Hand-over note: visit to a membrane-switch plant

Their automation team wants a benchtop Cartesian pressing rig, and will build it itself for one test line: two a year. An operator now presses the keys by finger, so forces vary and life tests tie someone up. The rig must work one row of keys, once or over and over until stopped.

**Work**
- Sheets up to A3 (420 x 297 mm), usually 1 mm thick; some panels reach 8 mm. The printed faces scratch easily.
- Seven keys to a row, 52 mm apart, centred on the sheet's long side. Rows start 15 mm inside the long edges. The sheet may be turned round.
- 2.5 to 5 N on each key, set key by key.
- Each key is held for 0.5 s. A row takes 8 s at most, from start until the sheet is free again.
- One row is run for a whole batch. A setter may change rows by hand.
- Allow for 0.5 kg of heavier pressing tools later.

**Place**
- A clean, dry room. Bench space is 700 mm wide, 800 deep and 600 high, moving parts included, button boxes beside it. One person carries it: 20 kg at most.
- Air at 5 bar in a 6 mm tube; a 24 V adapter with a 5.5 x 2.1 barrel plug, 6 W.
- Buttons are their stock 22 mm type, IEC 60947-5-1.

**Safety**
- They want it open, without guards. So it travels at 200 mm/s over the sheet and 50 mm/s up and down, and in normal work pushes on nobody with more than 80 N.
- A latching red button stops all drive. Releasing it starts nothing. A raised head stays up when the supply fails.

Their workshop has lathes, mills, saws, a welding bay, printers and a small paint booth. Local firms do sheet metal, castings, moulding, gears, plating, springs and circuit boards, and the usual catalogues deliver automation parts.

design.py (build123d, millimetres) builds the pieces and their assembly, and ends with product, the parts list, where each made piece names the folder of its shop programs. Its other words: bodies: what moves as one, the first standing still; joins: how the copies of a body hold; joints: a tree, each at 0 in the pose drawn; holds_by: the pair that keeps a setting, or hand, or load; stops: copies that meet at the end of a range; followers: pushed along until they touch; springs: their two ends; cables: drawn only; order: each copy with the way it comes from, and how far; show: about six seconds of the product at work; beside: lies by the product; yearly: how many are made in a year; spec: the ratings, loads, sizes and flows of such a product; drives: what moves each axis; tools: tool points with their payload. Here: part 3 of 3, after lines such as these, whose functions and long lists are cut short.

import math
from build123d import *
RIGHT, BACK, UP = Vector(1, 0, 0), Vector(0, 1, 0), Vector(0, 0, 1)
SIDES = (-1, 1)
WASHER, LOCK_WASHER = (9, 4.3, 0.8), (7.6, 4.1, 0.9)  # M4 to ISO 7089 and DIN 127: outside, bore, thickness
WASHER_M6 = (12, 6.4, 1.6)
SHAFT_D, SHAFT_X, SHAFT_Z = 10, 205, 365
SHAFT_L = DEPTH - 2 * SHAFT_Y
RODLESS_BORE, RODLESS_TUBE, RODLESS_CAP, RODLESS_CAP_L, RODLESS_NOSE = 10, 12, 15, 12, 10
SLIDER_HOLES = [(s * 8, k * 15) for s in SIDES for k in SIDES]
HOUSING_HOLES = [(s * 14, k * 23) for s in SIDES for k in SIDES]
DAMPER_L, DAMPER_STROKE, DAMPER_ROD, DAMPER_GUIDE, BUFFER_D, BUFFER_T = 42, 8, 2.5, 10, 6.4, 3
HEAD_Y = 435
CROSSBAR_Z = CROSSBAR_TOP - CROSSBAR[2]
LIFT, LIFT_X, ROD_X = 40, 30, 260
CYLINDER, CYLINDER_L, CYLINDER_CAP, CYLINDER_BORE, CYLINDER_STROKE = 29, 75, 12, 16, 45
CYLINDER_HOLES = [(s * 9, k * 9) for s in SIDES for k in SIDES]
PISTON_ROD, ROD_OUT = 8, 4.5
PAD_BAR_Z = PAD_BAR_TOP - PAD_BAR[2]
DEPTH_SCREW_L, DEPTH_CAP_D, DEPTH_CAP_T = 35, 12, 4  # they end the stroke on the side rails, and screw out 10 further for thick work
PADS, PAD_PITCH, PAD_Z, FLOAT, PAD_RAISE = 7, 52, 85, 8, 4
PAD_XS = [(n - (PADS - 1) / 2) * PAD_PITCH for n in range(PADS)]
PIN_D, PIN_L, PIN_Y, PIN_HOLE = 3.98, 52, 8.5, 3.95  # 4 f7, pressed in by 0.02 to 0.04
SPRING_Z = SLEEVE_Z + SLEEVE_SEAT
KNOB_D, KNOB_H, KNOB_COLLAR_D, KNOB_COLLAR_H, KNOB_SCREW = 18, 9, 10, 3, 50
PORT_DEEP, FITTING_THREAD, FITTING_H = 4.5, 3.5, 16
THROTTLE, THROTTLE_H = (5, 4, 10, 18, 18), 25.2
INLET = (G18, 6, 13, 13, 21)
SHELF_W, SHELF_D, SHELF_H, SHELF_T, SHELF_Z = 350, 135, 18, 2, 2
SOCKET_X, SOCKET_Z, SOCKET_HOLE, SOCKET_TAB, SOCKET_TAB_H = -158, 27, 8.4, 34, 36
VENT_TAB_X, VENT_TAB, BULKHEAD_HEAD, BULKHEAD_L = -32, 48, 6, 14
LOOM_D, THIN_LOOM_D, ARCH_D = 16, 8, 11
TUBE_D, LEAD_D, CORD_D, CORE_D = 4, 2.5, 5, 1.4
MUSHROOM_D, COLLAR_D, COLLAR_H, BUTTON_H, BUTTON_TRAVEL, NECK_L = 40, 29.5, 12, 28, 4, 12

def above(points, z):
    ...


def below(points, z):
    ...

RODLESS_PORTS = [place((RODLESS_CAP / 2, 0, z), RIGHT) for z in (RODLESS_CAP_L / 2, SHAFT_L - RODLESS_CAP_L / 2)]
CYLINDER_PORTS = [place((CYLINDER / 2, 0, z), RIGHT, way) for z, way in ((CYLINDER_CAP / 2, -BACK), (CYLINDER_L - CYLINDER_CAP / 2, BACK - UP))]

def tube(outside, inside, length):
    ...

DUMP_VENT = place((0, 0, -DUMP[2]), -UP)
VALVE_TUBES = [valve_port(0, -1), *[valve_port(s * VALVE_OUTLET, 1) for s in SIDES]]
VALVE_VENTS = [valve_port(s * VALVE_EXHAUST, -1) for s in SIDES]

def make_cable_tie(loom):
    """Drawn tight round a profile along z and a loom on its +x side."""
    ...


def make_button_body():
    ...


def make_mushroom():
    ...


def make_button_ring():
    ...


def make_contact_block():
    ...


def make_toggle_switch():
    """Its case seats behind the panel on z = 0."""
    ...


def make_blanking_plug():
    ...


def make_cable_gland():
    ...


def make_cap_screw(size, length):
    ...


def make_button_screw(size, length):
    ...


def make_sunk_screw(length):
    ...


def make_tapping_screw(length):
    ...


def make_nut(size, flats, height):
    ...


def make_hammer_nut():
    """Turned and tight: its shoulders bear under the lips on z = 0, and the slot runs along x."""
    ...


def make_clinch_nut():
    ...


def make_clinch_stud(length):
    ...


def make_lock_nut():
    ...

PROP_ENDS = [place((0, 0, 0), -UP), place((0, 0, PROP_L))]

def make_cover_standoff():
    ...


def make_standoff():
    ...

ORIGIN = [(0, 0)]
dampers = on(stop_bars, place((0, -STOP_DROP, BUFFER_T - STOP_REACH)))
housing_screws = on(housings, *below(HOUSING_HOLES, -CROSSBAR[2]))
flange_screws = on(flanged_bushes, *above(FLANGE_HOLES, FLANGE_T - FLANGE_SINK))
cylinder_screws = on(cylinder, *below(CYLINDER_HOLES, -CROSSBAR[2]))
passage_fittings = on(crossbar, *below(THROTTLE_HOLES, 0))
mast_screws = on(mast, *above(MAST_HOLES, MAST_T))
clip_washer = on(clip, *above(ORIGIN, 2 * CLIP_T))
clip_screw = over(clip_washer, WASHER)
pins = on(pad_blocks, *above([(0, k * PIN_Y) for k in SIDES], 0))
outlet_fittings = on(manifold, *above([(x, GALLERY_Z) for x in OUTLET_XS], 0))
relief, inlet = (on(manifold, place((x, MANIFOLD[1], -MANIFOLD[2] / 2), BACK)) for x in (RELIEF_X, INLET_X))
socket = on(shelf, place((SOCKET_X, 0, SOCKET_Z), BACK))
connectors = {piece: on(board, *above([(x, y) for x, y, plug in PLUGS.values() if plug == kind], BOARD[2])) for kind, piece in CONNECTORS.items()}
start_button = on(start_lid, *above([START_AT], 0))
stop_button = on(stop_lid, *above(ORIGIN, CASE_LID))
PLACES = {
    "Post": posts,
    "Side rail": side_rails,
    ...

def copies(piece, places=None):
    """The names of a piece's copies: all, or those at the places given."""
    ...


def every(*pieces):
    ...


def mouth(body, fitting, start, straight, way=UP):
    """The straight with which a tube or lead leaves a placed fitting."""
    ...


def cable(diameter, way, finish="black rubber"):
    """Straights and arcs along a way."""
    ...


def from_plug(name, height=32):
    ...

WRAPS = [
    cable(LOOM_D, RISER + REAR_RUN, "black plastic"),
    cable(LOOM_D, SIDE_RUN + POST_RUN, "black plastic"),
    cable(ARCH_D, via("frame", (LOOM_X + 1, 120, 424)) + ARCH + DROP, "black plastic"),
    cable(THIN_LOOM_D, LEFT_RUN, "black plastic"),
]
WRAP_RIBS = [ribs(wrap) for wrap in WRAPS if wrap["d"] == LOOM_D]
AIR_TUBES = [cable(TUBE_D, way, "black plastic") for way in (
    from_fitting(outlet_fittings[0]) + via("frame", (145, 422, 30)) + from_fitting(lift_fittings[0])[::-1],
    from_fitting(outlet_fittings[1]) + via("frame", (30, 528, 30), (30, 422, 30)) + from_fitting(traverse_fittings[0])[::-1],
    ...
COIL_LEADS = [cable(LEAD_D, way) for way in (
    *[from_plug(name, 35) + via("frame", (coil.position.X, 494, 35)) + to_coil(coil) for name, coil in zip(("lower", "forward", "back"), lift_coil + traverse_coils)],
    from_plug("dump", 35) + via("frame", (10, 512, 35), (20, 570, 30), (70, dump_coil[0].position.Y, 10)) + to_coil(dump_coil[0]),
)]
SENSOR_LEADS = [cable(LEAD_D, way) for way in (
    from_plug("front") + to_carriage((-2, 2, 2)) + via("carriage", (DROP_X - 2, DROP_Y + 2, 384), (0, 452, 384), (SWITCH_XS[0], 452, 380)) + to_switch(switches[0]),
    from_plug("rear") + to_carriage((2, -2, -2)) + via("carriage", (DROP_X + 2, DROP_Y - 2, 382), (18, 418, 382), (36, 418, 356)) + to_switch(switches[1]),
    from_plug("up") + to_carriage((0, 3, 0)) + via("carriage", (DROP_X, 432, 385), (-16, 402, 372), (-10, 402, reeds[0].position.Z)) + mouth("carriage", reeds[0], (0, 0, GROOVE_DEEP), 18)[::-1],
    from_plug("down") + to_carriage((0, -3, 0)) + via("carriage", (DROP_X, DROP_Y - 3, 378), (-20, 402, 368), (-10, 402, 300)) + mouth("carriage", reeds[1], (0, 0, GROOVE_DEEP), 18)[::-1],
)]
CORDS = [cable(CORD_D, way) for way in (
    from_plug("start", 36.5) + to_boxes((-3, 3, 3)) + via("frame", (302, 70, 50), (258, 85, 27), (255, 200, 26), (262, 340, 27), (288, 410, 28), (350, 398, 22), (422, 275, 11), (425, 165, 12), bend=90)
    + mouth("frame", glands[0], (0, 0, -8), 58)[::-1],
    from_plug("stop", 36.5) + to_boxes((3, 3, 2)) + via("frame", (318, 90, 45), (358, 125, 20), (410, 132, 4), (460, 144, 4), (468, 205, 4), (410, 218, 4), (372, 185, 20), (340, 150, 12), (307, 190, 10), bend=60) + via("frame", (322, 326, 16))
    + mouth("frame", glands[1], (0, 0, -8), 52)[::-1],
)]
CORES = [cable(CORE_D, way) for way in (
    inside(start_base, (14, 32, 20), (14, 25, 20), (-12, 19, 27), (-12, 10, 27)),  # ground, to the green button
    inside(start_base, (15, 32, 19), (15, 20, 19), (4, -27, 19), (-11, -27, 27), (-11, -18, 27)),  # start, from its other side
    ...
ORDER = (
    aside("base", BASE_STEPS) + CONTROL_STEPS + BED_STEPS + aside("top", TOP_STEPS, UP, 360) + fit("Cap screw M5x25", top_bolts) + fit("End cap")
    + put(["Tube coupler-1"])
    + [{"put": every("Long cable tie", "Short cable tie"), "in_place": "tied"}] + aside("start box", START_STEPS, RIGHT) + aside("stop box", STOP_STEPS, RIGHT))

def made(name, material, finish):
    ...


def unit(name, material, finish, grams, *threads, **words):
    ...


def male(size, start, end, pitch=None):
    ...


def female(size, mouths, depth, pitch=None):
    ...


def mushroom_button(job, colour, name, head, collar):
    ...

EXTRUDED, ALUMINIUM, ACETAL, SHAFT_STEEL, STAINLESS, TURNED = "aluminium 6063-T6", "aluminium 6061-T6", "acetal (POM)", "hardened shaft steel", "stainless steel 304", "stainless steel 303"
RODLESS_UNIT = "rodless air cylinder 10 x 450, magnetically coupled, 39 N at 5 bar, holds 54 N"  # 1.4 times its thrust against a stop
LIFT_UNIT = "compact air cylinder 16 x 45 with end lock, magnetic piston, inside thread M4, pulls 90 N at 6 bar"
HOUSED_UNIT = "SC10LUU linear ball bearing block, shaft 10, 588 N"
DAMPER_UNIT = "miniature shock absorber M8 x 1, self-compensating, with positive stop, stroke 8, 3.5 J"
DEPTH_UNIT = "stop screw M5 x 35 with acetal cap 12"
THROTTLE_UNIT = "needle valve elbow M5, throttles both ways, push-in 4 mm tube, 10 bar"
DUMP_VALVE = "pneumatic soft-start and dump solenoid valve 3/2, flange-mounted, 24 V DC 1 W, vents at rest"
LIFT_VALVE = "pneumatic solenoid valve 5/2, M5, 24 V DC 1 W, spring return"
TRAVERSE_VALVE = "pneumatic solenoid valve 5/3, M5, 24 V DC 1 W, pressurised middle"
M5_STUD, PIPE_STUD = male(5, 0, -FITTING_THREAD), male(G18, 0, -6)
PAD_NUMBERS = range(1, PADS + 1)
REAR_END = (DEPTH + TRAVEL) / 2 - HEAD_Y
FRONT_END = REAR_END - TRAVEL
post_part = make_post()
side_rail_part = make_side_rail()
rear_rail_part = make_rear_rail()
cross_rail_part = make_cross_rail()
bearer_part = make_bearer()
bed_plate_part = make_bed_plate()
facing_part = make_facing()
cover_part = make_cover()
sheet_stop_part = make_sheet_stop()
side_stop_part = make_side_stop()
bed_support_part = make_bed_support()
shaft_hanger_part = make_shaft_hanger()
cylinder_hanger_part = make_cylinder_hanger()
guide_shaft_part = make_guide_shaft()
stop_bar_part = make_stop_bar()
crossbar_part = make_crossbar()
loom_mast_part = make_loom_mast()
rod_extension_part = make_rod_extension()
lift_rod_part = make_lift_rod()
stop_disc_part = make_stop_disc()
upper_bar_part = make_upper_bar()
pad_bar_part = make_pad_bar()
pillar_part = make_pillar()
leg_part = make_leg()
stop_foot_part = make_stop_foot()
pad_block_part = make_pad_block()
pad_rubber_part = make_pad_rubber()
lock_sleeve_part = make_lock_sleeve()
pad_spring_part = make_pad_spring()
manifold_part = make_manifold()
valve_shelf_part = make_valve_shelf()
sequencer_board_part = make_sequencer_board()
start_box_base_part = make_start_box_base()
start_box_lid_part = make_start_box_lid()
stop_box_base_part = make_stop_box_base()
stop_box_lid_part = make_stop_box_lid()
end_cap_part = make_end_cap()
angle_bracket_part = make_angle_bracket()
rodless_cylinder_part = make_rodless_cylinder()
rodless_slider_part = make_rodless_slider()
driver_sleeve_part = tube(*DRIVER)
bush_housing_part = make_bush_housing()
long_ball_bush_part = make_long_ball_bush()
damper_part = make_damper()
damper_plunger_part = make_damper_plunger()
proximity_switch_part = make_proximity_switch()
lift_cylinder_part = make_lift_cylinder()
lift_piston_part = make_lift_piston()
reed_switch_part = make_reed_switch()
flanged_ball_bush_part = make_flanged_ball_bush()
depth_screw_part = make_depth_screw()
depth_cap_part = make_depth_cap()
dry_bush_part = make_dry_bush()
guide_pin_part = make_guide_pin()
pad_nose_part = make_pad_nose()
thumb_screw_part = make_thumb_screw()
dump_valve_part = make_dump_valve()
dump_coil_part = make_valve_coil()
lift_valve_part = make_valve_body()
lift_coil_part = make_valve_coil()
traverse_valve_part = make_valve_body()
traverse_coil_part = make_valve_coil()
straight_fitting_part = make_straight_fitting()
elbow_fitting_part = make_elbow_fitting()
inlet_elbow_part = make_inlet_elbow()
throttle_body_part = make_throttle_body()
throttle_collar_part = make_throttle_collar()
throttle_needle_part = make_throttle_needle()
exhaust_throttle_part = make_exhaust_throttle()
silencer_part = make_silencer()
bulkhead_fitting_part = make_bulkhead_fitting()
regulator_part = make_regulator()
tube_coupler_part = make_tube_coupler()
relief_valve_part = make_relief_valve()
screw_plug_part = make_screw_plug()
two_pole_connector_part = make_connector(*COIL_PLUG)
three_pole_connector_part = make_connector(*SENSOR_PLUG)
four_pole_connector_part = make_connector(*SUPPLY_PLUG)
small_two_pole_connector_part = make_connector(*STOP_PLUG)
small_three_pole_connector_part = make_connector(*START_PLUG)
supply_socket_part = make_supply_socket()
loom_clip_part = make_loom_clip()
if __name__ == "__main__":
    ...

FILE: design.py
    long_cable_tie_part = make_cable_tie(LOOM_D)
    short_cable_tie_part = make_cable_tie(THIN_LOOM_D)
    toggle_switch_part = make_toggle_switch()
    blanking_plug_part = make_blanking_plug()
    cable_gland_part = make_cable_gland()
    gland_nut_part = make_nut(12, 17, 4)
    hammer_nut_part = make_hammer_nut()
    cap_screw_m3x12_part = make_cap_screw(3, 12)
    cap_screw_m3x16_part = make_cap_screw(3, 16)
    cap_screw_m4x8_part = make_cap_screw(4, 8)
    cap_screw_m4x10_part = make_cap_screw(4, 10)
    cap_screw_m4x16_part = make_cap_screw(4, 16)
    cap_screw_m4x25_part = make_cap_screw(4, 25)
    cap_screw_m5x10_part = make_cap_screw(5, 10)
    cap_screw_m5x16_part = make_cap_screw(5, 16)
    cap_screw_m5x25_part = make_cap_screw(5, 25)
    button_screw_m3x6_part = make_button_screw(3, 6)
    button_screw_m4x8_part = make_button_screw(4, 8)
    button_screw_m4x10_part = make_button_screw(4, 10)
    button_screw_m4x20_part = make_button_screw(4, 20)
    button_screw_m5x16_part = make_button_screw(5, 16)
    sunk_screw_m4x10_part = make_sunk_screw(10)
    tapping_screw_part = make_tapping_screw(13)
    washer_m4_part = tube(*WASHER)
    washer_m6_part = tube(*WASHER_M6)
    lock_washer_m4_part = tube(*LOCK_WASHER)
    nut_m6_part = make_nut(6, 10, 5.2)
    thin_nut_m5_part = make_nut(5, 8, 2.5)
    toggle_nut_part = make_nut(6, 10, 3)
    thin_nut_m8x1_part = make_nut(8, 13, 4)
    thin_nut_m10_part = make_nut(10, 16, 5)
    clinch_nut_part = make_clinch_nut()
    standoff_part = make_standoff()
    stud_m3x22_part = make_clinch_stud(22)
    stud_m3x8_part = make_clinch_stud(8)
    lock_nut_m3_part = make_lock_nut()
    cover_standoff_part = make_cover_standoff()
    start_button_part = make_button_body()
    green_mushroom_part = make_mushroom()
    start_ring_part = make_button_ring()
    start_contacts_part = make_contact_block()
    stop_button_part = make_button_body()
    red_mushroom_part = make_mushroom()
    stop_ring_part = make_button_ring()
    stop_contacts_part = make_contact_block()

    assembly = Compound(children=[
        *[at * post_part for at in PLACES["Post"]],  # Post
        *[at * side_rail_part for at in PLACES["Side rail"]],  # Side rail
        *[at * rear_rail_part for at in PLACES["Rear rail"]],  # Rear rail
        *[at * cross_rail_part for at in PLACES["Cross rail"]],  # Cross rail
        *[at * bearer_part for at in PLACES["Bearer"]],  # Bearer
        *[at * bed_plate_part for at in PLACES["Bed plate"]],  # Bed plate
        *[at * facing_part for at in PLACES["Facing"]],  # Facing
        *[at * cover_part for at in PLACES["Cover"]],  # Cover
        *[at * sheet_stop_part for at in PLACES["Sheet stop"]],  # Sheet stop
        *[at * side_stop_part for at in PLACES["Side stop"]],  # Side stop
        *[at * bed_support_part for at in PLACES["Bed support"]],  # Bed support
        *[at * shaft_hanger_part for at in PLACES["Shaft hanger"]],  # Shaft hanger
        *[at * cylinder_hanger_part for at in PLACES["Cylinder hanger"]],  # Cylinder hanger
        *[at * guide_shaft_part for at in PLACES["Guide shaft"]],  # Guide shaft
        *[at * stop_bar_part for at in PLACES["Stop bar"]],  # Stop bar
        *[at * crossbar_part for at in PLACES["Crossbar"]],  # Crossbar
        *[at * loom_mast_part for at in PLACES["Loom mast"]],  # Loom mast
        *[at * rod_extension_part for at in PLACES["Rod extension"]],  # Rod extension
        *[at * lift_rod_part for at in PLACES["Lift rod"]],  # Lift rod
        *[at * stop_disc_part for at in PLACES["Stop disc"]],  # Stop disc
        *[at * upper_bar_part for at in PLACES["Upper bar"]],  # Upper bar
        *[at * pad_bar_part for at in PLACES["Pad bar"]],  # Pad bar
        *[at * pillar_part for at in PLACES["Pillar"]],  # Pillar
        *[at * leg_part for at in PLACES["Leg"]],  # Leg
        *[at * stop_foot_part for at in PLACES["Stop foot"]],  # Stop foot
        *[at * pad_block_part for at in PLACES["Pad block"]],  # Pad block
        *[at * pad_rubber_part for at in PLACES["Pad rubber"]],  # Pad rubber
        *[at * lock_sleeve_part for at in PLACES["Lock sleeve"]],  # Lock sleeve
        *[at * pad_spring_part for at in PLACES["Pad spring"]],  # Pad spring
        *[at * manifold_part for at in PLACES["Manifold"]],  # Manifold
        *[at * valve_shelf_part for at in PLACES["Valve shelf"]],  # Valve shelf
        *[at * sequencer_board_part for at in PLACES["Sequencer board"]],  # Sequencer board
        *[at * start_box_base_part for at in PLACES["Start box base"]],  # Start box base
        *[at * start_box_lid_part for at in PLACES["Start box lid"]],  # Start box lid
        *[at * stop_box_base_part for at in PLACES["Stop box base"]],  # Stop box base
        *[at * stop_box_lid_part for at in PLACES["Stop box lid"]],  # Stop box lid
        *[at * end_cap_part for at in PLACES["End cap"]],  # End cap
        *[at * angle_bracket_part for at in PLACES["Angle bracket"]],  # Angle bracket
        *[at * rodless_cylinder_part for at in PLACES["Rodless cylinder"]],  # Rodless cylinder
        *[at * rodless_slider_part for at in PLACES["Rodless slider"]],  # Rodless slider
        *[at * driver_sleeve_part for at in PLACES["Driver sleeve"]],  # Driver sleeve
        *[at * bush_housing_part for at in PLACES["Bush housing"]],  # Bush housing
        *[at * long_ball_bush_part for at in PLACES["Long ball bush"]],  # Long ball bush
        *[at * damper_part for at in PLACES["Damper"]],  # Damper
        *[at * damper_plunger_part for at in PLACES["Damper plunger"]],  # Damper plunger
        *[at * proximity_switch_part for at in PLACES["Proximity switch"]],  # Proximity switch
        *[at * lift_cylinder_part for at in PLACES["Lift cylinder"]],  # Lift cylinder
        *[at * lift_piston_part for at in PLACES["Lift piston"]],  # Lift piston
        *[at * reed_switch_part for at in PLACES["Reed switch"]],  # Reed switch
        *[at * flanged_ball_bush_part for at in PLACES["Flanged ball bush"]],  # Flanged ball bush
        *[at * depth_screw_part for at in PLACES["Depth screw"]],  # Depth screw
        *[at * depth_cap_part for at in PLACES["Depth cap"]],  # Depth cap
        *[at * dry_bush_part for at in PLACES["Dry bush"]],  # Dry bush
        *[at * guide_pin_part for at in PLACES["Guide pin"]],  # Guide pin
        *[at * pad_nose_part for at in PLACES["Pad nose"]],  # Pad nose
        *[at * thumb_screw_part for at in PLACES["Thumb screw"]],  # Thumb screw
        *[at * dump_valve_part for at in PLACES["Dump valve"]],  # Dump valve
        *[at * dump_coil_part for at in PLACES["Dump coil"]],  # Dump coil
        *[at * lift_valve_part for at in PLACES["Lift valve"]],  # Lift valve
        *[at * lift_coil_part for at in PLACES["Lift coil"]],  # Lift coil
        *[at * traverse_valve_part for at in PLACES["Traverse valve"]],  # Traverse valve
        *[at * traverse_coil_part for at in PLACES["Traverse coil"]],  # Traverse coil
        *[at * straight_fitting_part for at in PLACES["Straight fitting"]],  # Straight fitting
        *[at * elbow_fitting_part for at in PLACES["Elbow fitting"]],  # Elbow fitting
        *[at * inlet_elbow_part for at in PLACES["Inlet elbow"]],  # Inlet elbow
        *[at * throttle_body_part for at in PLACES["Throttle body"]],  # Throttle body
        *[at * throttle_collar_part for at in PLACES["Throttle collar"]],  # Throttle collar
        *[at * throttle_needle_part for at in PLACES["Throttle needle"]],  # Throttle needle
        *[at * exhaust_throttle_part for at in PLACES["Exhaust throttle"]],  # Exhaust throttle
        *[at * silencer_part for at in PLACES["Silencer"]],  # Silencer
        *[at * bulkhead_fitting_part for at in PLACES["Bulkhead fitting"]],  # Bulkhead fitting
        *[at * regulator_part for at in PLACES["Regulator"]],  # Regulator
        *[at * tube_coupler_part for at in PLACES["Tube coupler"]],  # Tube coupler
        *[at * relief_valve_part for at in PLACES["Relief valve"]],  # Relief valve
        *[at * screw_plug_part for at in PLACES["Screw plug"]],  # Screw plug
        *[at * two_pole_connector_part for at in PLACES["Two-pole connector"]],  # Two-pole connector
        *[at * three_pole_connector_part for at in PLACES["Three-pole connector"]],  # Three-pole connector
        *[at * four_pole_connector_part for at in PLACES["Four-pole connector"]],  # Four-pole connector
        *[at * small_two_pole_connector_part for at in PLACES["Small two-pole connector"]],  # Small two-pole connector
        *[at * small_three_pole_connector_part for at in PLACES["Small three-pole connector"]],  # Small three-pole connector
        *[at * supply_socket_part for at in PLACES["Supply socket"]],  # Supply socket
        *[at * loom_clip_part for at in PLACES["Loom clip"]],  # Loom clip
        *[at * long_cable_tie_part for at in PLACES["Long cable tie"]],  # Long cable tie
        *[at * short_cable_tie_part for at in PLACES["Short cable tie"]],  # Short cable tie
        *[at * toggle_switch_part for at in PLACES["Toggle switch"]],  # Toggle switch
        *[at * blanking_plug_part for at in PLACES["Blanking plug"]],  # Blanking plug
        *[at * cable_gland_part for at in PLACES["Cable gland"]],  # Cable gland
        *[at * gland_nut_part for at in PLACES["Gland nut"]],  # Gland nut
        *[at * hammer_nut_part for at in PLACES["Hammer nut"]],  # Hammer nut
        *[at * cap_screw_m3x12_part for at in PLACES["Cap screw M3x12"]],  # Cap screw M3x12
        *[at * cap_screw_m3x16_part for at in PLACES["Cap screw M3x16"]],  # Cap screw M3x16
        *[at * cap_screw_m4x8_part for at in PLACES["Cap screw M4x8"]],  # Cap screw M4x8
        *[at * cap_screw_m4x10_part for at in PLACES["Cap screw M4x10"]],  # Cap screw M4x10
        *[at * cap_screw_m4x16_part for at in PLACES["Cap screw M4x16"]],  # Cap screw M4x16
        *[at * cap_screw_m4x25_part for at in PLACES["Cap screw M4x25"]],  # Cap screw M4x25
        *[at * cap_screw_m5x10_part for at in PLACES["Cap screw M5x10"]],  # Cap screw M5x10
        *[at * cap_screw_m5x16_part for at in PLACES["Cap screw M5x16"]],  # Cap screw M5x16
        *[at * cap_screw_m5x25_part for at in PLACES["Cap screw M5x25"]],  # Cap screw M5x25
        *[at * button_screw_m3x6_part for at in PLACES["Button screw M3x6"]],  # Button screw M3x6
        *[at * button_screw_m4x8_part for at in PLACES["Button screw M4x8"]],  # Button screw M4x8
        *[at * button_screw_m4x10_part for at in PLACES["Button screw M4x10"]],  # Button screw M4x10
        *[at * button_screw_m4x20_part for at in PLACES["Button screw M4x20"]],  # Button screw M4x20
        *[at * button_screw_m5x16_part for at in PLACES["Button screw M5x16"]],  # Button screw M5x16
        *[at * sunk_screw_m4x10_part for at in PLACES["Sunk screw M4x10"]],  # Sunk screw M4x10
        *[at * tapping_screw_part for at in PLACES["Tapping screw"]],  # Tapping screw
        *[at * washer_m4_part for at in PLACES["Washer M4"]],  # Washer M4
        *[at * washer_m6_part for at in PLACES["Washer M6"]],  # Washer M6
        *[at * lock_washer_m4_part for at in PLACES["Lock washer M4"]],  # Lock washer M4

        *[at * nut_m6_part for at in PLACES["Nut M6"]],  # Nut M6
        *[at * thin_nut_m5_part for at in PLACES["Thin nut M5"]],  # Thin nut M5
        *[at * toggle_nut_part for at in PLACES["Toggle nut"]],  # Toggle nut
        *[at * thin_nut_m8x1_part for at in PLACES["Thin nut M8x1"]],  # Thin nut M8x1
        *[at * thin_nut_m10_part for at in PLACES["Thin nut M10"]],  # Thin nut M10
        *[at * clinch_nut_part for at in PLACES["Clinch nut"]],  # Clinch nut
        *[at * standoff_part for at in PLACES["Standoff"]],  # Standoff
        *[at * stud_m3x22_part for at in PLACES["Stud M3x22"]],  # Stud M3x22
        *[at * stud_m3x8_part for at in PLACES["Stud M3x8"]],  # Stud M3x8
        *[at * lock_nut_m3_part for at in PLACES["Lock nut M3"]],  # Lock nut M3
        *[at * cover_standoff_part for at in PLACES["Cover standoff"]],  # Cover standoff
        *[at * start_button_part for at in PLACES["Start button"]],  # Start button
        *[at * green_mushroom_part for at in PLACES["Green mushroom"]],  # Green mushroom
        *[at * start_ring_part for at in PLACES["Start ring"]],  # Start ring
        *[at * start_contacts_part for at in PLACES["Start contacts"]],  # Start contacts
        *[at * stop_button_part for at in PLACES["Stop button"]],  # Stop button
        *[at * red_mushroom_part for at in PLACES["Red mushroom"]],  # Red mushroom
        *[at * stop_ring_part for at in PLACES["Stop ring"]],  # Stop ring
        *[at * stop_contacts_part for at in PLACES["Stop contacts"]],  # Stop contacts
    ])

product = {
    "name": "Benchtop Cartesian pressing rig",
    "yearly": 2,
    "pieces": {
        **made("Post", EXTRUDED, "aluminium"),
        **made("Side rail", EXTRUDED, "aluminium"),
        **made("Rear rail", EXTRUDED, "aluminium"),
        **made("Cross rail", EXTRUDED, "aluminium"),
        **made("Bearer", EXTRUDED, "aluminium"),
        **made("Bed plate", ALUMINIUM, "aluminium"),
        **made("Facing", STAINLESS, "chrome"),
        **made("Cover", "acrylic", "#35312c plastic"),
        **made("Sheet stop", ACETAL, "black plastic"),
        **made("Side stop", ALUMINIUM, "aluminium"),
        **made("Bed support", ACETAL, "black plastic"),
        **made("Shaft hanger", STAINLESS, "stainless steel"),
        **made("Cylinder hanger", STAINLESS, "stainless steel"),
        **made("Guide shaft", SHAFT_STEEL, "ground steel"),
        **made("Stop bar", ALUMINIUM, "aluminium"),
        **made("Crossbar", ALUMINIUM, "aluminium"),
        **made("Loom mast", STAINLESS, "stainless steel"),
        **made("Rod extension", TURNED, "stainless steel"),
        **made("Lift rod", SHAFT_STEEL, "ground steel"),
        **made("Stop disc", STAINLESS, "stainless steel"),
        **made("Upper bar", ALUMINIUM, "aluminium"),
        **made("Pad bar", ALUMINIUM, "aluminium"),
        **made("Pillar", TURNED, "stainless steel"),
        **made("Leg", TURNED, "stainless steel"),
        **made("Stop foot", ALUMINIUM, "aluminium"),
        **made("Pad block", ALUMINIUM, "aluminium"),
        **made("Pad rubber", "rubber NBR", "#3a1c18 rubber"),
        **made("Lock sleeve", TURNED, "stainless steel"),
        **made("Pad spring", STAINLESS, "stainless steel"),
        **made("Manifold", ALUMINIUM, "aluminium"),
        **made("Valve shelf", "aluminium 5052-H32", "aluminium"),
        **made("Sequencer board", "FR4", "green plastic"),
        **made("Start box base", "steel DC01", "#aeb7c4 paint"),
        **made("Start box lid", "steel DC01", "#aeb7c4 paint"),
        **made("Stop box base", "PA12", "#e6e4dc plastic"),
        **made("Stop box lid", "PA12", "#e6e4dc plastic"),
        "End cap": unit("end cap for profile 20 x 20", "pa6", "black plastic", 1.4),
        "Angle bracket": unit("die-cast angle bracket 20 x 20 for profile 20, slot 6", "aluminium", "aluminium", 6),
        "Rodless cylinder": unit(RODLESS_UNIT, "stainless steel", "stainless steel", 105, male(10, 0, -RODLESS_NOSE, 1), male(10, SHAFT_L, SHAFT_L + RODLESS_NOSE, 1), *female(5, RODLESS_PORTS, PORT_DEEP)),
        "Rodless slider": unit(RODLESS_UNIT, "aluminium", "aluminium", 60, *female(3, below(SLIDER_HOLES, 0), 6)),
        "Driver sleeve": unit("aluminium round spacer M3 x 8, plain, outside 6", "aluminium", "aluminium", 0.44),
        "Bush housing": unit(HOUSED_UNIT, "aluminium", "aluminium", 115, *female(5, below(HOUSING_HOLES, 0), 12)),
        "Long ball bush": unit(HOUSED_UNIT, "bearing steel", "blackened steel", 65),
        "Damper": unit(DAMPER_UNIT, "steel", "blackened steel", 12, male(8, 0, DAMPER_L, 1)),
        "Damper plunger": unit(DAMPER_UNIT, "steel", "ground steel", 1.4),
        "Proximity switch": unit("inductive proximity sensor 8 x 8 x 40, factor 1, 4 mm on aluminium, NPN, 24 V", "pbt", "black plastic", 6),
        "Lift cylinder": unit(LIFT_UNIT, "aluminium", "aluminium", 120, *female(4, below(CYLINDER_HOLES, 0), 10), *female(5, CYLINDER_PORTS, PORT_DEEP)),
        "Lift piston": unit(LIFT_UNIT, "stainless steel", "stainless steel", 28, *female(4, above(ORIGIN, CYLINDER_L + ROD_OUT), 10)),
        "Reed switch": unit("magnetic cylinder sensor with groove clip, reed, 24 V 40 mA", "pa6", "dark grey plastic", 1),
        "Flanged ball bush": unit("LMF10UU flanged linear ball bearing, shaft 10, 372 N", "bearing steel", "ground steel", 72),
        "Depth screw": unit(DEPTH_UNIT, "stainless steel", "stainless steel", 4.5, male(5, 0, DEPTH_SCREW_L)),
        "Depth cap": unit(DEPTH_UNIT, "pom", "black plastic", 0.6),
        "Dry bush": unit("dry-running polymer bush 4 x 5.5 x 8, bore E10 as fitted", "pom", "white plastic", 0.13),
        "Guide pin": unit("hardened and ground shaft 4 f7 x 52, chamfered", "bearing steel", "ground steel", 5.1),
        "Pad nose": unit("self-adhesive rubber foot 10 x 5, 1.5 kg", "polyurethane", "black rubber", 0.33),
        "Thumb screw": unit("thumb screw M4 x 50 with fluted knob 18, collar and nylon locking patch", "steel", "black plastic", 8, male(4, 0, -KNOB_SCREW)),
        "Dump valve": unit(DUMP_VALVE, "aluminium", "aluminium", 115, *female(5, [DUMP_VENT], PORT_DEEP)),
        "Dump coil": unit(DUMP_VALVE, "pa6 over copper", "black plastic", 20),
        "Lift valve": unit(LIFT_VALVE, "aluminium", "aluminium", 38, *female(5, VALVE_TUBES + VALVE_VENTS, PORT_DEEP)),
        "Lift coil": unit(LIFT_VALVE, "pa6 over copper", "black plastic", 20),
        "Traverse valve": unit(TRAVERSE_VALVE, "aluminium", "aluminium", 38, *female(5, VALVE_TUBES + VALVE_VENTS, PORT_DEEP)),
        "Traverse coil": unit(TRAVERSE_VALVE, "pa6 over copper", "black plastic", 20),
        "Straight fitting": unit("push-in pneumatic fitting M5, 4 mm tube, straight, compact, 10 bar", "brass", "nickel", 3, M5_STUD),
        "Elbow fitting": unit("push-in banjo elbow M5, 4 mm tube, 10 bar", "brass", "white plastic", 5, M5_STUD),
        "Inlet elbow": unit("push-in banjo elbow G1/8, 6 mm tube, 10 bar", "brass", "white plastic", 12, PIPE_STUD),
        "Throttle body": unit(THROTTLE_UNIT, "brass", "white plastic", 7, M5_STUD, *female(4, above(ORIGIN, THROTTLE_H), 5, 0.5)),
        "Throttle collar": unit(THROTTLE_UNIT, "pom", "#4a90e2 plastic", 0.4),
        "Throttle needle": unit(THROTTLE_UNIT, "brass", "brass", 4, male(4, 0, -4, 0.5)),
        "Exhaust throttle": unit("exhaust throttle with silencer M5", "brass", "brass", 4, M5_STUD),
        "Silencer": unit("sintered silencer M5", "brass", "brass", 3, M5_STUD),
        "Bulkhead fitting": unit("push-in bulkhead fitting M8 x 1, inside thread M5, 4 mm tube, 10 bar", "brass", "nickel", 9, male(8, 0, -BULKHEAD_L, 1), *female(5, above(ORIGIN, BULKHEAD_HEAD), PORT_DEEP)),
        "Regulator": unit("miniature pressure regulator M5 with free return, push-in 4 mm tube, 10 bar, locked at 2 bar", "brass", "nickel", 16, M5_STUD),
        "Tube coupler": unit("push-in straight union, 4 mm tube, 10 bar", "pbt", "#2c3a66 plastic", 3),
        "Relief valve": unit("safety relief valve G1/8, set to 5.5 bar", "brass", "brass", 26, PIPE_STUD),
        "Screw plug": unit("screw plug G1/8 with captive seal", "brass", "nickel", 6, PIPE_STUD),
        "Two-pole connector": unit("JST XH connector, 2 poles, header and plug, 3 A", "pa66", "white plastic", 0.4),
        "Three-pole connector": unit("JST XH connector, 3 poles, header and plug, 3 A", "pa66", "white plastic", 0.6),
        "Four-pole connector": unit("JST XH connector, 4 poles, header and plug, 3 A", "pa66", "white plastic", 0.8),
        "Small two-pole connector": unit("JST PH connector, 2 poles, header and plug, 2 A", "pa66", "white plastic", 0.2),
        "Small three-pole connector": unit("JST PH connector, 3 poles, header and plug, 2 A", "pa66", "white plastic", 0.3),
        "Supply socket": unit("DC barrel socket, panel 5.5 x 2.1, M8, 24 V 1 A", "brass", "nickel", 4, male(8, 0, -12, 1)),
        "Loom clip": unit("nylon loom clip for a 10 mm bundle, M4", "pa6", "black plastic", 0.85),
        "Long cable tie": unit("cable tie 3.6 x 200, nylon, 180 N", "pa66", "black plastic", 0.7, flexible=True),
        "Short cable tie": unit("cable tie 3.6 x 140, nylon, 180 N", "pa66", "black plastic", 0.6, flexible=True),
        "Toggle switch": unit("miniature toggle switch with short lever, M6 bush, on-off, 24 V 3 A", "brass", "nickel", 4, male(6, 0, 7, 0.75)),
        "Blanking plug": unit("hole plug 13 mm, domed head 18, panel 1.5", "pa66", "black plastic", 0.7),
        "Cable gland": unit("nylon cable gland M12 for a 5 mm cord", "pa6", "light grey plastic", 4, male(12, 0, -8, 1.5)),
        "Gland nut": unit("locknut M12 x 1.5 for cable gland, nylon", "pa6", "light grey plastic", 1, *female(12, above(ORIGIN, 4), 4, 1.5)),
        "Hammer nut": unit("hammer nut for profile 20, slot 6, M4, steel", "mild steel", "zinc steel", 1.2, *female(4, above(ORIGIN, 1.3), 4.4)),
        "Cap screw M3x12": {"bought": "ISO4762 M3x12", "finish": "stainless steel"},
        "Cap screw M3x16": {"bought": "ISO4762 M3x16", "finish": "blackened steel"},
        "Cap screw M4x8": {"bought": "ISO4762 M4x8", "finish": "stainless steel"},
        "Cap screw M4x10": {"bought": "ISO4762 M4x10", "finish": "stainless steel"},
        "Cap screw M4x16": {"bought": "ISO4762 M4x16", "finish": "stainless steel"},
        "Cap screw M4x25": {"bought": "ISO4762 M4x25", "finish": "stainless steel"},
        "Cap screw M5x10": {"bought": "ISO4762 M5x10", "finish": "stainless steel"},
        "Cap screw M5x16": {"bought": "ISO4762 M5x16", "finish": "stainless steel"},
        "Cap screw M5x25": {"bought": "ISO4762 M5x25", "finish": "stainless steel"},
        "Button screw M3x6": {"bought": "ISO7380 M3x6", "finish": "stainless steel"},
        "Button screw M4x8": {"bought": "ISO7380 M4x8", "finish": "stainless steel"},
        "Button screw M4x10": {"bought": "ISO7380 M4x10", "finish": "stainless steel"},
        "Button screw M4x20": {"bought": "ISO7380 M4x20", "finish": "stainless steel"},
        "Button screw M5x16": {"bought": "ISO7380 M5x16", "finish": "stainless steel"},
        "Sunk screw M4x10": {"bought": "ISO10642 M4x10", "finish": "stainless steel"},
        "Tapping screw": {"bought": "TAPPING 2.9x13"},
        "Washer M4": {"bought": "ISO7089 M4"},
        "Washer M6": {"bought": "ISO7089 M6"},
        "Lock washer M4": unit("spring lock washer M4, DIN 127 B, 4.1 x 7.6 x 0.9", "spring steel", "zinc steel", 0.2),  # drawn pressed flat
        "Nut M6": {"bought": "ISO4032 M6"},
        "Thin nut M5": {"bought": "ISO4035 M5"},
        "Toggle nut": {"bought": "ISO4035 M6x0.75"},
        "Thin nut M8x1": {"bought": "ISO4035 M8x1"},
        "Thin nut M10": {"bought": "ISO4035 M10x1"},
        "Clinch nut": {"bought": "CLINCH M3"},
        "Standoff": {"bought": "STANDOFF M3x6"},
        "Stud M3x22": {"bought": "STUD M3x22"},
        "Stud M3x8": {"bought": "STUD M3x8"},
        "Lock nut M3": {"bought": "ISO10511 M3"},
        "Cover standoff": unit("hexagon standoff M3 x 35, female-female, 5.5 across flats, brass", "brass", "nickel", 6.8, *female(3, PROP_ENDS, 8)),
        **mushroom_button("Start", "Green", "mushroom push button 22 mm, 40 mm head, momentary, short body, 1 NO, 24 V 2 A", "#1fb57a plastic", "black plastic"),
        **mushroom_button("Stop", "Red", "emergency stop button 22 mm, 40 mm head, twist release, short body, 2 NC, 24 V 2 A", "#e8382f plastic", "#8a6a3c plastic"),
    },
    "bodies": {
        "frame": ["Rear rail-1"],
        # The slider floats on its driver sleeves, and is counted with the carriage
        "carriage": every("Crossbar", "Rodless slider", "Driver sleeve", "Cap screw M3x12", "Bush housing", "Long ball bush", "Flanged ball bush", "Lift cylinder", "Elbow fitting", "Reed switch",
                          "Throttle body", "Throttle collar", "Throttle needle", "Loom mast", "Loom clip", "Proximity switch", "Cap screw M3x16", "Tube coupler")
        + copies("Button screw M5x16", housing_screws) + copies("Cap screw M4x8", flange_screws) + copies("Cap screw M4x16", cylinder_screws)
        + copies("Straight fitting", passage_fittings) + copies("Button screw M4x10", mast_screws) + copies("Washer M4", clip_washer) + copies("Button screw M4x8", clip_screw),
        # So is the piston, with its floating extension, counted with the head
        "head": every("Upper bar", "Pad bar", "Lift piston", "Rod extension", "Washer M6", "Nut M6", "Lift rod", "Stop disc", "Cap screw M5x16", "Pillar", "Leg", "Button screw M4x20",
                      "Stop foot", "Depth screw", "Depth cap", "Thin nut M5", "Dry bush"),
        **{f"pad {n}": [f"{piece}-{n}" for piece in ("Pad block", "Pad rubber", "Pad nose", "Lock sleeve", "Thumb screw", "Pad spring")] + copies("Guide pin", pins[2 * n - 2:2 * n]) for n in PAD_NUMBERS},
        **{f"plunger {n}": [f"Damper plunger-{n}"] for n in (1, 2)},
        "start knob": ["Green mushroom-1"],
        "stop knob": ["Red mushroom-1"],
    },
    "joins": [
        *[[cap, profile, "press"] for cap, profile in zip(copies("End cap"), every("Side rail", "Rear rail", "Bearer", "Rear rail", "Bearer"))],
        ["Facing-1", "Bed plate-1", "glue"],  # a film of transfer adhesive
        *[[f"{piece}-{n}", f"Pad block-{n}", "glue"] for n in PAD_NUMBERS for piece in ("Pad rubber", "Pad nose")],
        *[[pin, f"Pad block-{n // 2 + 1}", "press"] for n, pin in enumerate(copies("Guide pin"))],
        *[[bush, "Pad bar-1", "press"] for bush in copies("Dry bush")],  # sold over size and drawn as fitted
        *[[insert, "Valve shelf-1", "press"] for insert in every("Stud M3x22", "Stud M3x8", "Standoff")],  # clinched, with their heads sunk in the sheet
        *[[nut, "Start box base-1", "press"] for nut in copies("Clinch nut")],  # clinched before the powder coat
        *[[reed, "Lift cylinder-1", "clamp"] for reed in copies("Reed switch")],  # by a set screw of their own
        *[[connector, "Sequencer board-1", "solder"] for connector in every(*connectors)],  # only the header is; the plug pulls out
        *[[tie, profile, "tie"] for tie, profile in zip(every("Long cable tie", "Short cable tie"), [name for name in ("Post-3", "Side rail-4", "Rear rail-2", "Post-1", "Cross rail-3") for _ in SIDES])],
        ["Blanking plug-1", "Start box base-1", "snap"],
    ],
    "joints": [
        {"name": "traverse", "type": "slide", "on": "frame", "moves": "carriage", "at": [SHAFT_X, HEAD_Y, SHAFT_Z], "axis": [0, 1, 0], "range": [FRONT_END, REAR_END]},
        {"name": "lift", "type": "slide", "on": "carriage", "moves": "head", "at": [ROD_X, HEAD_Y, CROSSBAR_Z], "axis": [0, 0, 1], "range": [-LIFT, 0]},
        *[{"name": f"float {n}", "type": "slide", "on": "head", "moves": f"pad {n}", "at": [x, HEAD_Y + PIN_Y, PAD_BAR_Z], "axis": [0, 0, 1], "range": [0, FLOAT]} for n, x in zip(PAD_NUMBERS, PAD_XS)],
        *[{"name": f"damper {n}", "type": "slide", "on": "frame", "moves": f"plunger {n}", "at": list(at.position), "axis": list(at.z_axis.direction), "range": [0, DAMPER_STROKE]} for n, at in enumerate(dampers, 1)],
        # A spring inside each button holds its head up, and the red one latches when pressed; its release by a twist is left out
        {"name": "start", "type": "slide", "on": "frame", "moves": "start knob", "at": list(start_button[0].position), "axis": [0, 0, -1], "range": [0, BUTTON_TRAVEL], "holds_by": ["Start button-1", "Green mushroom-1"]},
        {"name": "stop", "type": "slide", "on": "frame", "moves": "stop knob", "at": list(stop_button[0].position), "axis": [0, 0, -1], "range": [0, BUTTON_TRAVEL], "holds_by": ["Stop button-1", "Red mushroom-1"]},
    ],
    "stops": [
        {"joint": "traverse", "at": FRONT_END, "between": ["Crossbar-1", "Damper plunger-1"]},
        {"joint": "traverse", "at": REAR_END, "between": ["Crossbar-1", "Damper plunger-2"]},
        {"joint": "lift", "at": 0, "between": ["Lift piston-1", "Lift cylinder-1"]},
        {"joint": "lift", "at": -LIFT, "between": ["Depth cap-1", "Side rail-1"]},
        *[{"joint": f"damper {n}", "at": DAMPER_STROKE, "between": [f"Damper plunger-{n}", f"Damper-{n}"]} for n in (1, 2)],
        *[{"joint": f"float {n}", "at": at, "between": [f"{piece}-{n}", "Pad bar-1"]} for n in PAD_NUMBERS for at, piece in ((0, "Thumb screw"), (FLOAT, "Lock sleeve"))],
    ],
    "springs": [{"copy": f"Pad spring-{n}", "from": [f"pad {n}", [x, HEAD_Y, SPRING_Z]], "to": ["head", [x, HEAD_Y, PAD_BAR_Z]]} for n, x in zip(PAD_NUMBERS, PAD_XS)],
    "followers": [
        *[{"joint": f"float {n}", "between": [f"Pad nose-{n}", "Facing-1"], "toward": -1} for n in PAD_NUMBERS],
        *[{"joint": f"damper {n}", "between": [f"Damper plunger-{n}", "Crossbar-1"], "toward": -1} for n in (1, 2)],  # by the damper's own return spring
    ],
    "drives": [
        {"joint": "traverse", "by": ["Rodless cylinder-1", "Rodless slider-1"], "rated": 39, "peak": 43, "speed": 200},  # at 5 bar, and at the relief valve's 5.5
        {"joint": "lift", "by": ["Lift cylinder-1", "Lift piston-1"], "rated": 75, "peak": 83, "speed": 50},
    ],
    "tools": [{"on": "Pad bar-1", "at": [0, HEAD_Y, PAD_Z], "payload_kg": 0.5}],  # room for heavier pads; an estimate
    # Air, 5 bar from the workshop's filter regulator: inlet elbow, dump valve, the manifold's gallery with its relief valve, then a 4 mm tube to each valve.
    #   Without current the dump valve shuts the supply and vents both cylinders: the carriage is then pushed by hand, a raised head hangs in its
    #   end lock, and a lowered one lies there by its own 23 N. With current it fills the circuit over 2 s.
    #   At rest the traverse valve feeds both ends of the rodless cylinder, whose equal areas balance, so each stroke starts against a full chamber.
    #   Its exhausts are piped to the two throttles at the back, outside the cover. Its coil stays on while the head presses.
    #   The lift valve feeds its cylinder through the crossbar's two needles, which throttle both ways, so an empty cylinder cannot jump.
    #   It raises at 5 bar, and lowers through the regulator at 2 bar: 40 N of thrust and 23 N of weight, against 45 N of the seven pads.
    # 24 V, 0.25 A: outside adapter, supply socket, plug "supply", 0.5 A fuse and polarity diode. It feeds the proximity switches, 15 mA each.
    # 24 V coil rail, 0.17 A at most: through both closed contacts of the red button, by the 5 mm cord on plug "stop", and then through a relay
    #   that holds itself. Only the green button pulls it in, so neither releasing the red one nor a returning supply starts anything.
    #   Four 1 W coils hang on it, each with a flyback diode and a 2.5 mm lead: "dump" directly, and "forward", "back" and "lower" by MOSFETs.
    # 5 V, 10 mA: the board's regulator, for the sequencer, which also senses the coil rail.
    # Inputs: green button and repeat toggle by the 5 mm cord on plug "start"; proximity switches on "front" and "rear", and reed switches on "up"
    #   and "down", each by its own 2.5 mm lead through the arch to the carriage. No lead goes to the head.
    # Plugs: the supply uses the middle two of its four poles. All four sensors have 24 V, ground and signal on poles 1 to 3; a reed's plug leaves pole 1 empty.
    "cables": WRAPS + WRAP_RIBS + AIR_TUBES + COIL_LEADS + SENSOR_LEADS + CORDS + CORES + [cable(LEAD_D, from_plug("supply", SHELF_Z + SOCKET_Z) + mouth("frame", socket[0], (0, 0, -12), 8, -UP)[::-1])],
    "order": ORDER,
    "show": [
        {"move": {"start": BUTTON_TRAVEL}, "seconds": 0.2},
        {"move": {"start": 0}, "seconds": 0.2},
        {"move": {"traverse": FRONT_END}, "seconds": 1.7},
        {"move": {"lift": -LIFT}, "seconds": 0.8},
        {"move": {"lift": -LIFT}, "seconds": 0.6},
        {"move": {"lift": 0}, "seconds": 0.8},
        {"move": {"traverse": 0}, "seconds": 1.7},
    ],
    "beside": ["Start box base-1", "Stop box base-1"],
    "spec": {
        "grams": 15000,
        "volts": 24,
        "watts": 6,
        "flows": [{"of": "air", "bar": 5, "in": list((inlet[0] * Location((INLET[4] - 2, 0, INLET[3]))).position), "out": list((at * Location((0, 0, FITTING_H - 2))).position), "bore": 2} for at in outlet_fittings],
        # On an obstacle the head stalls with 63 N; it is built for the 123 N of a failed regulator, and the stop bars for three times a damper's mean force
        "loads": [{"on": "Pad bar-1", "newtons": 123, "way": [0, 0, 1]}, {"on": "Facing-1", "newtons": 123, "way": [0, 0, -1]},
                  {"on": "Damper-1", "newtons": 155, "way": [0, -1, 0]}, {"in": "Manifold-1", "bar": 7}],
    },
}
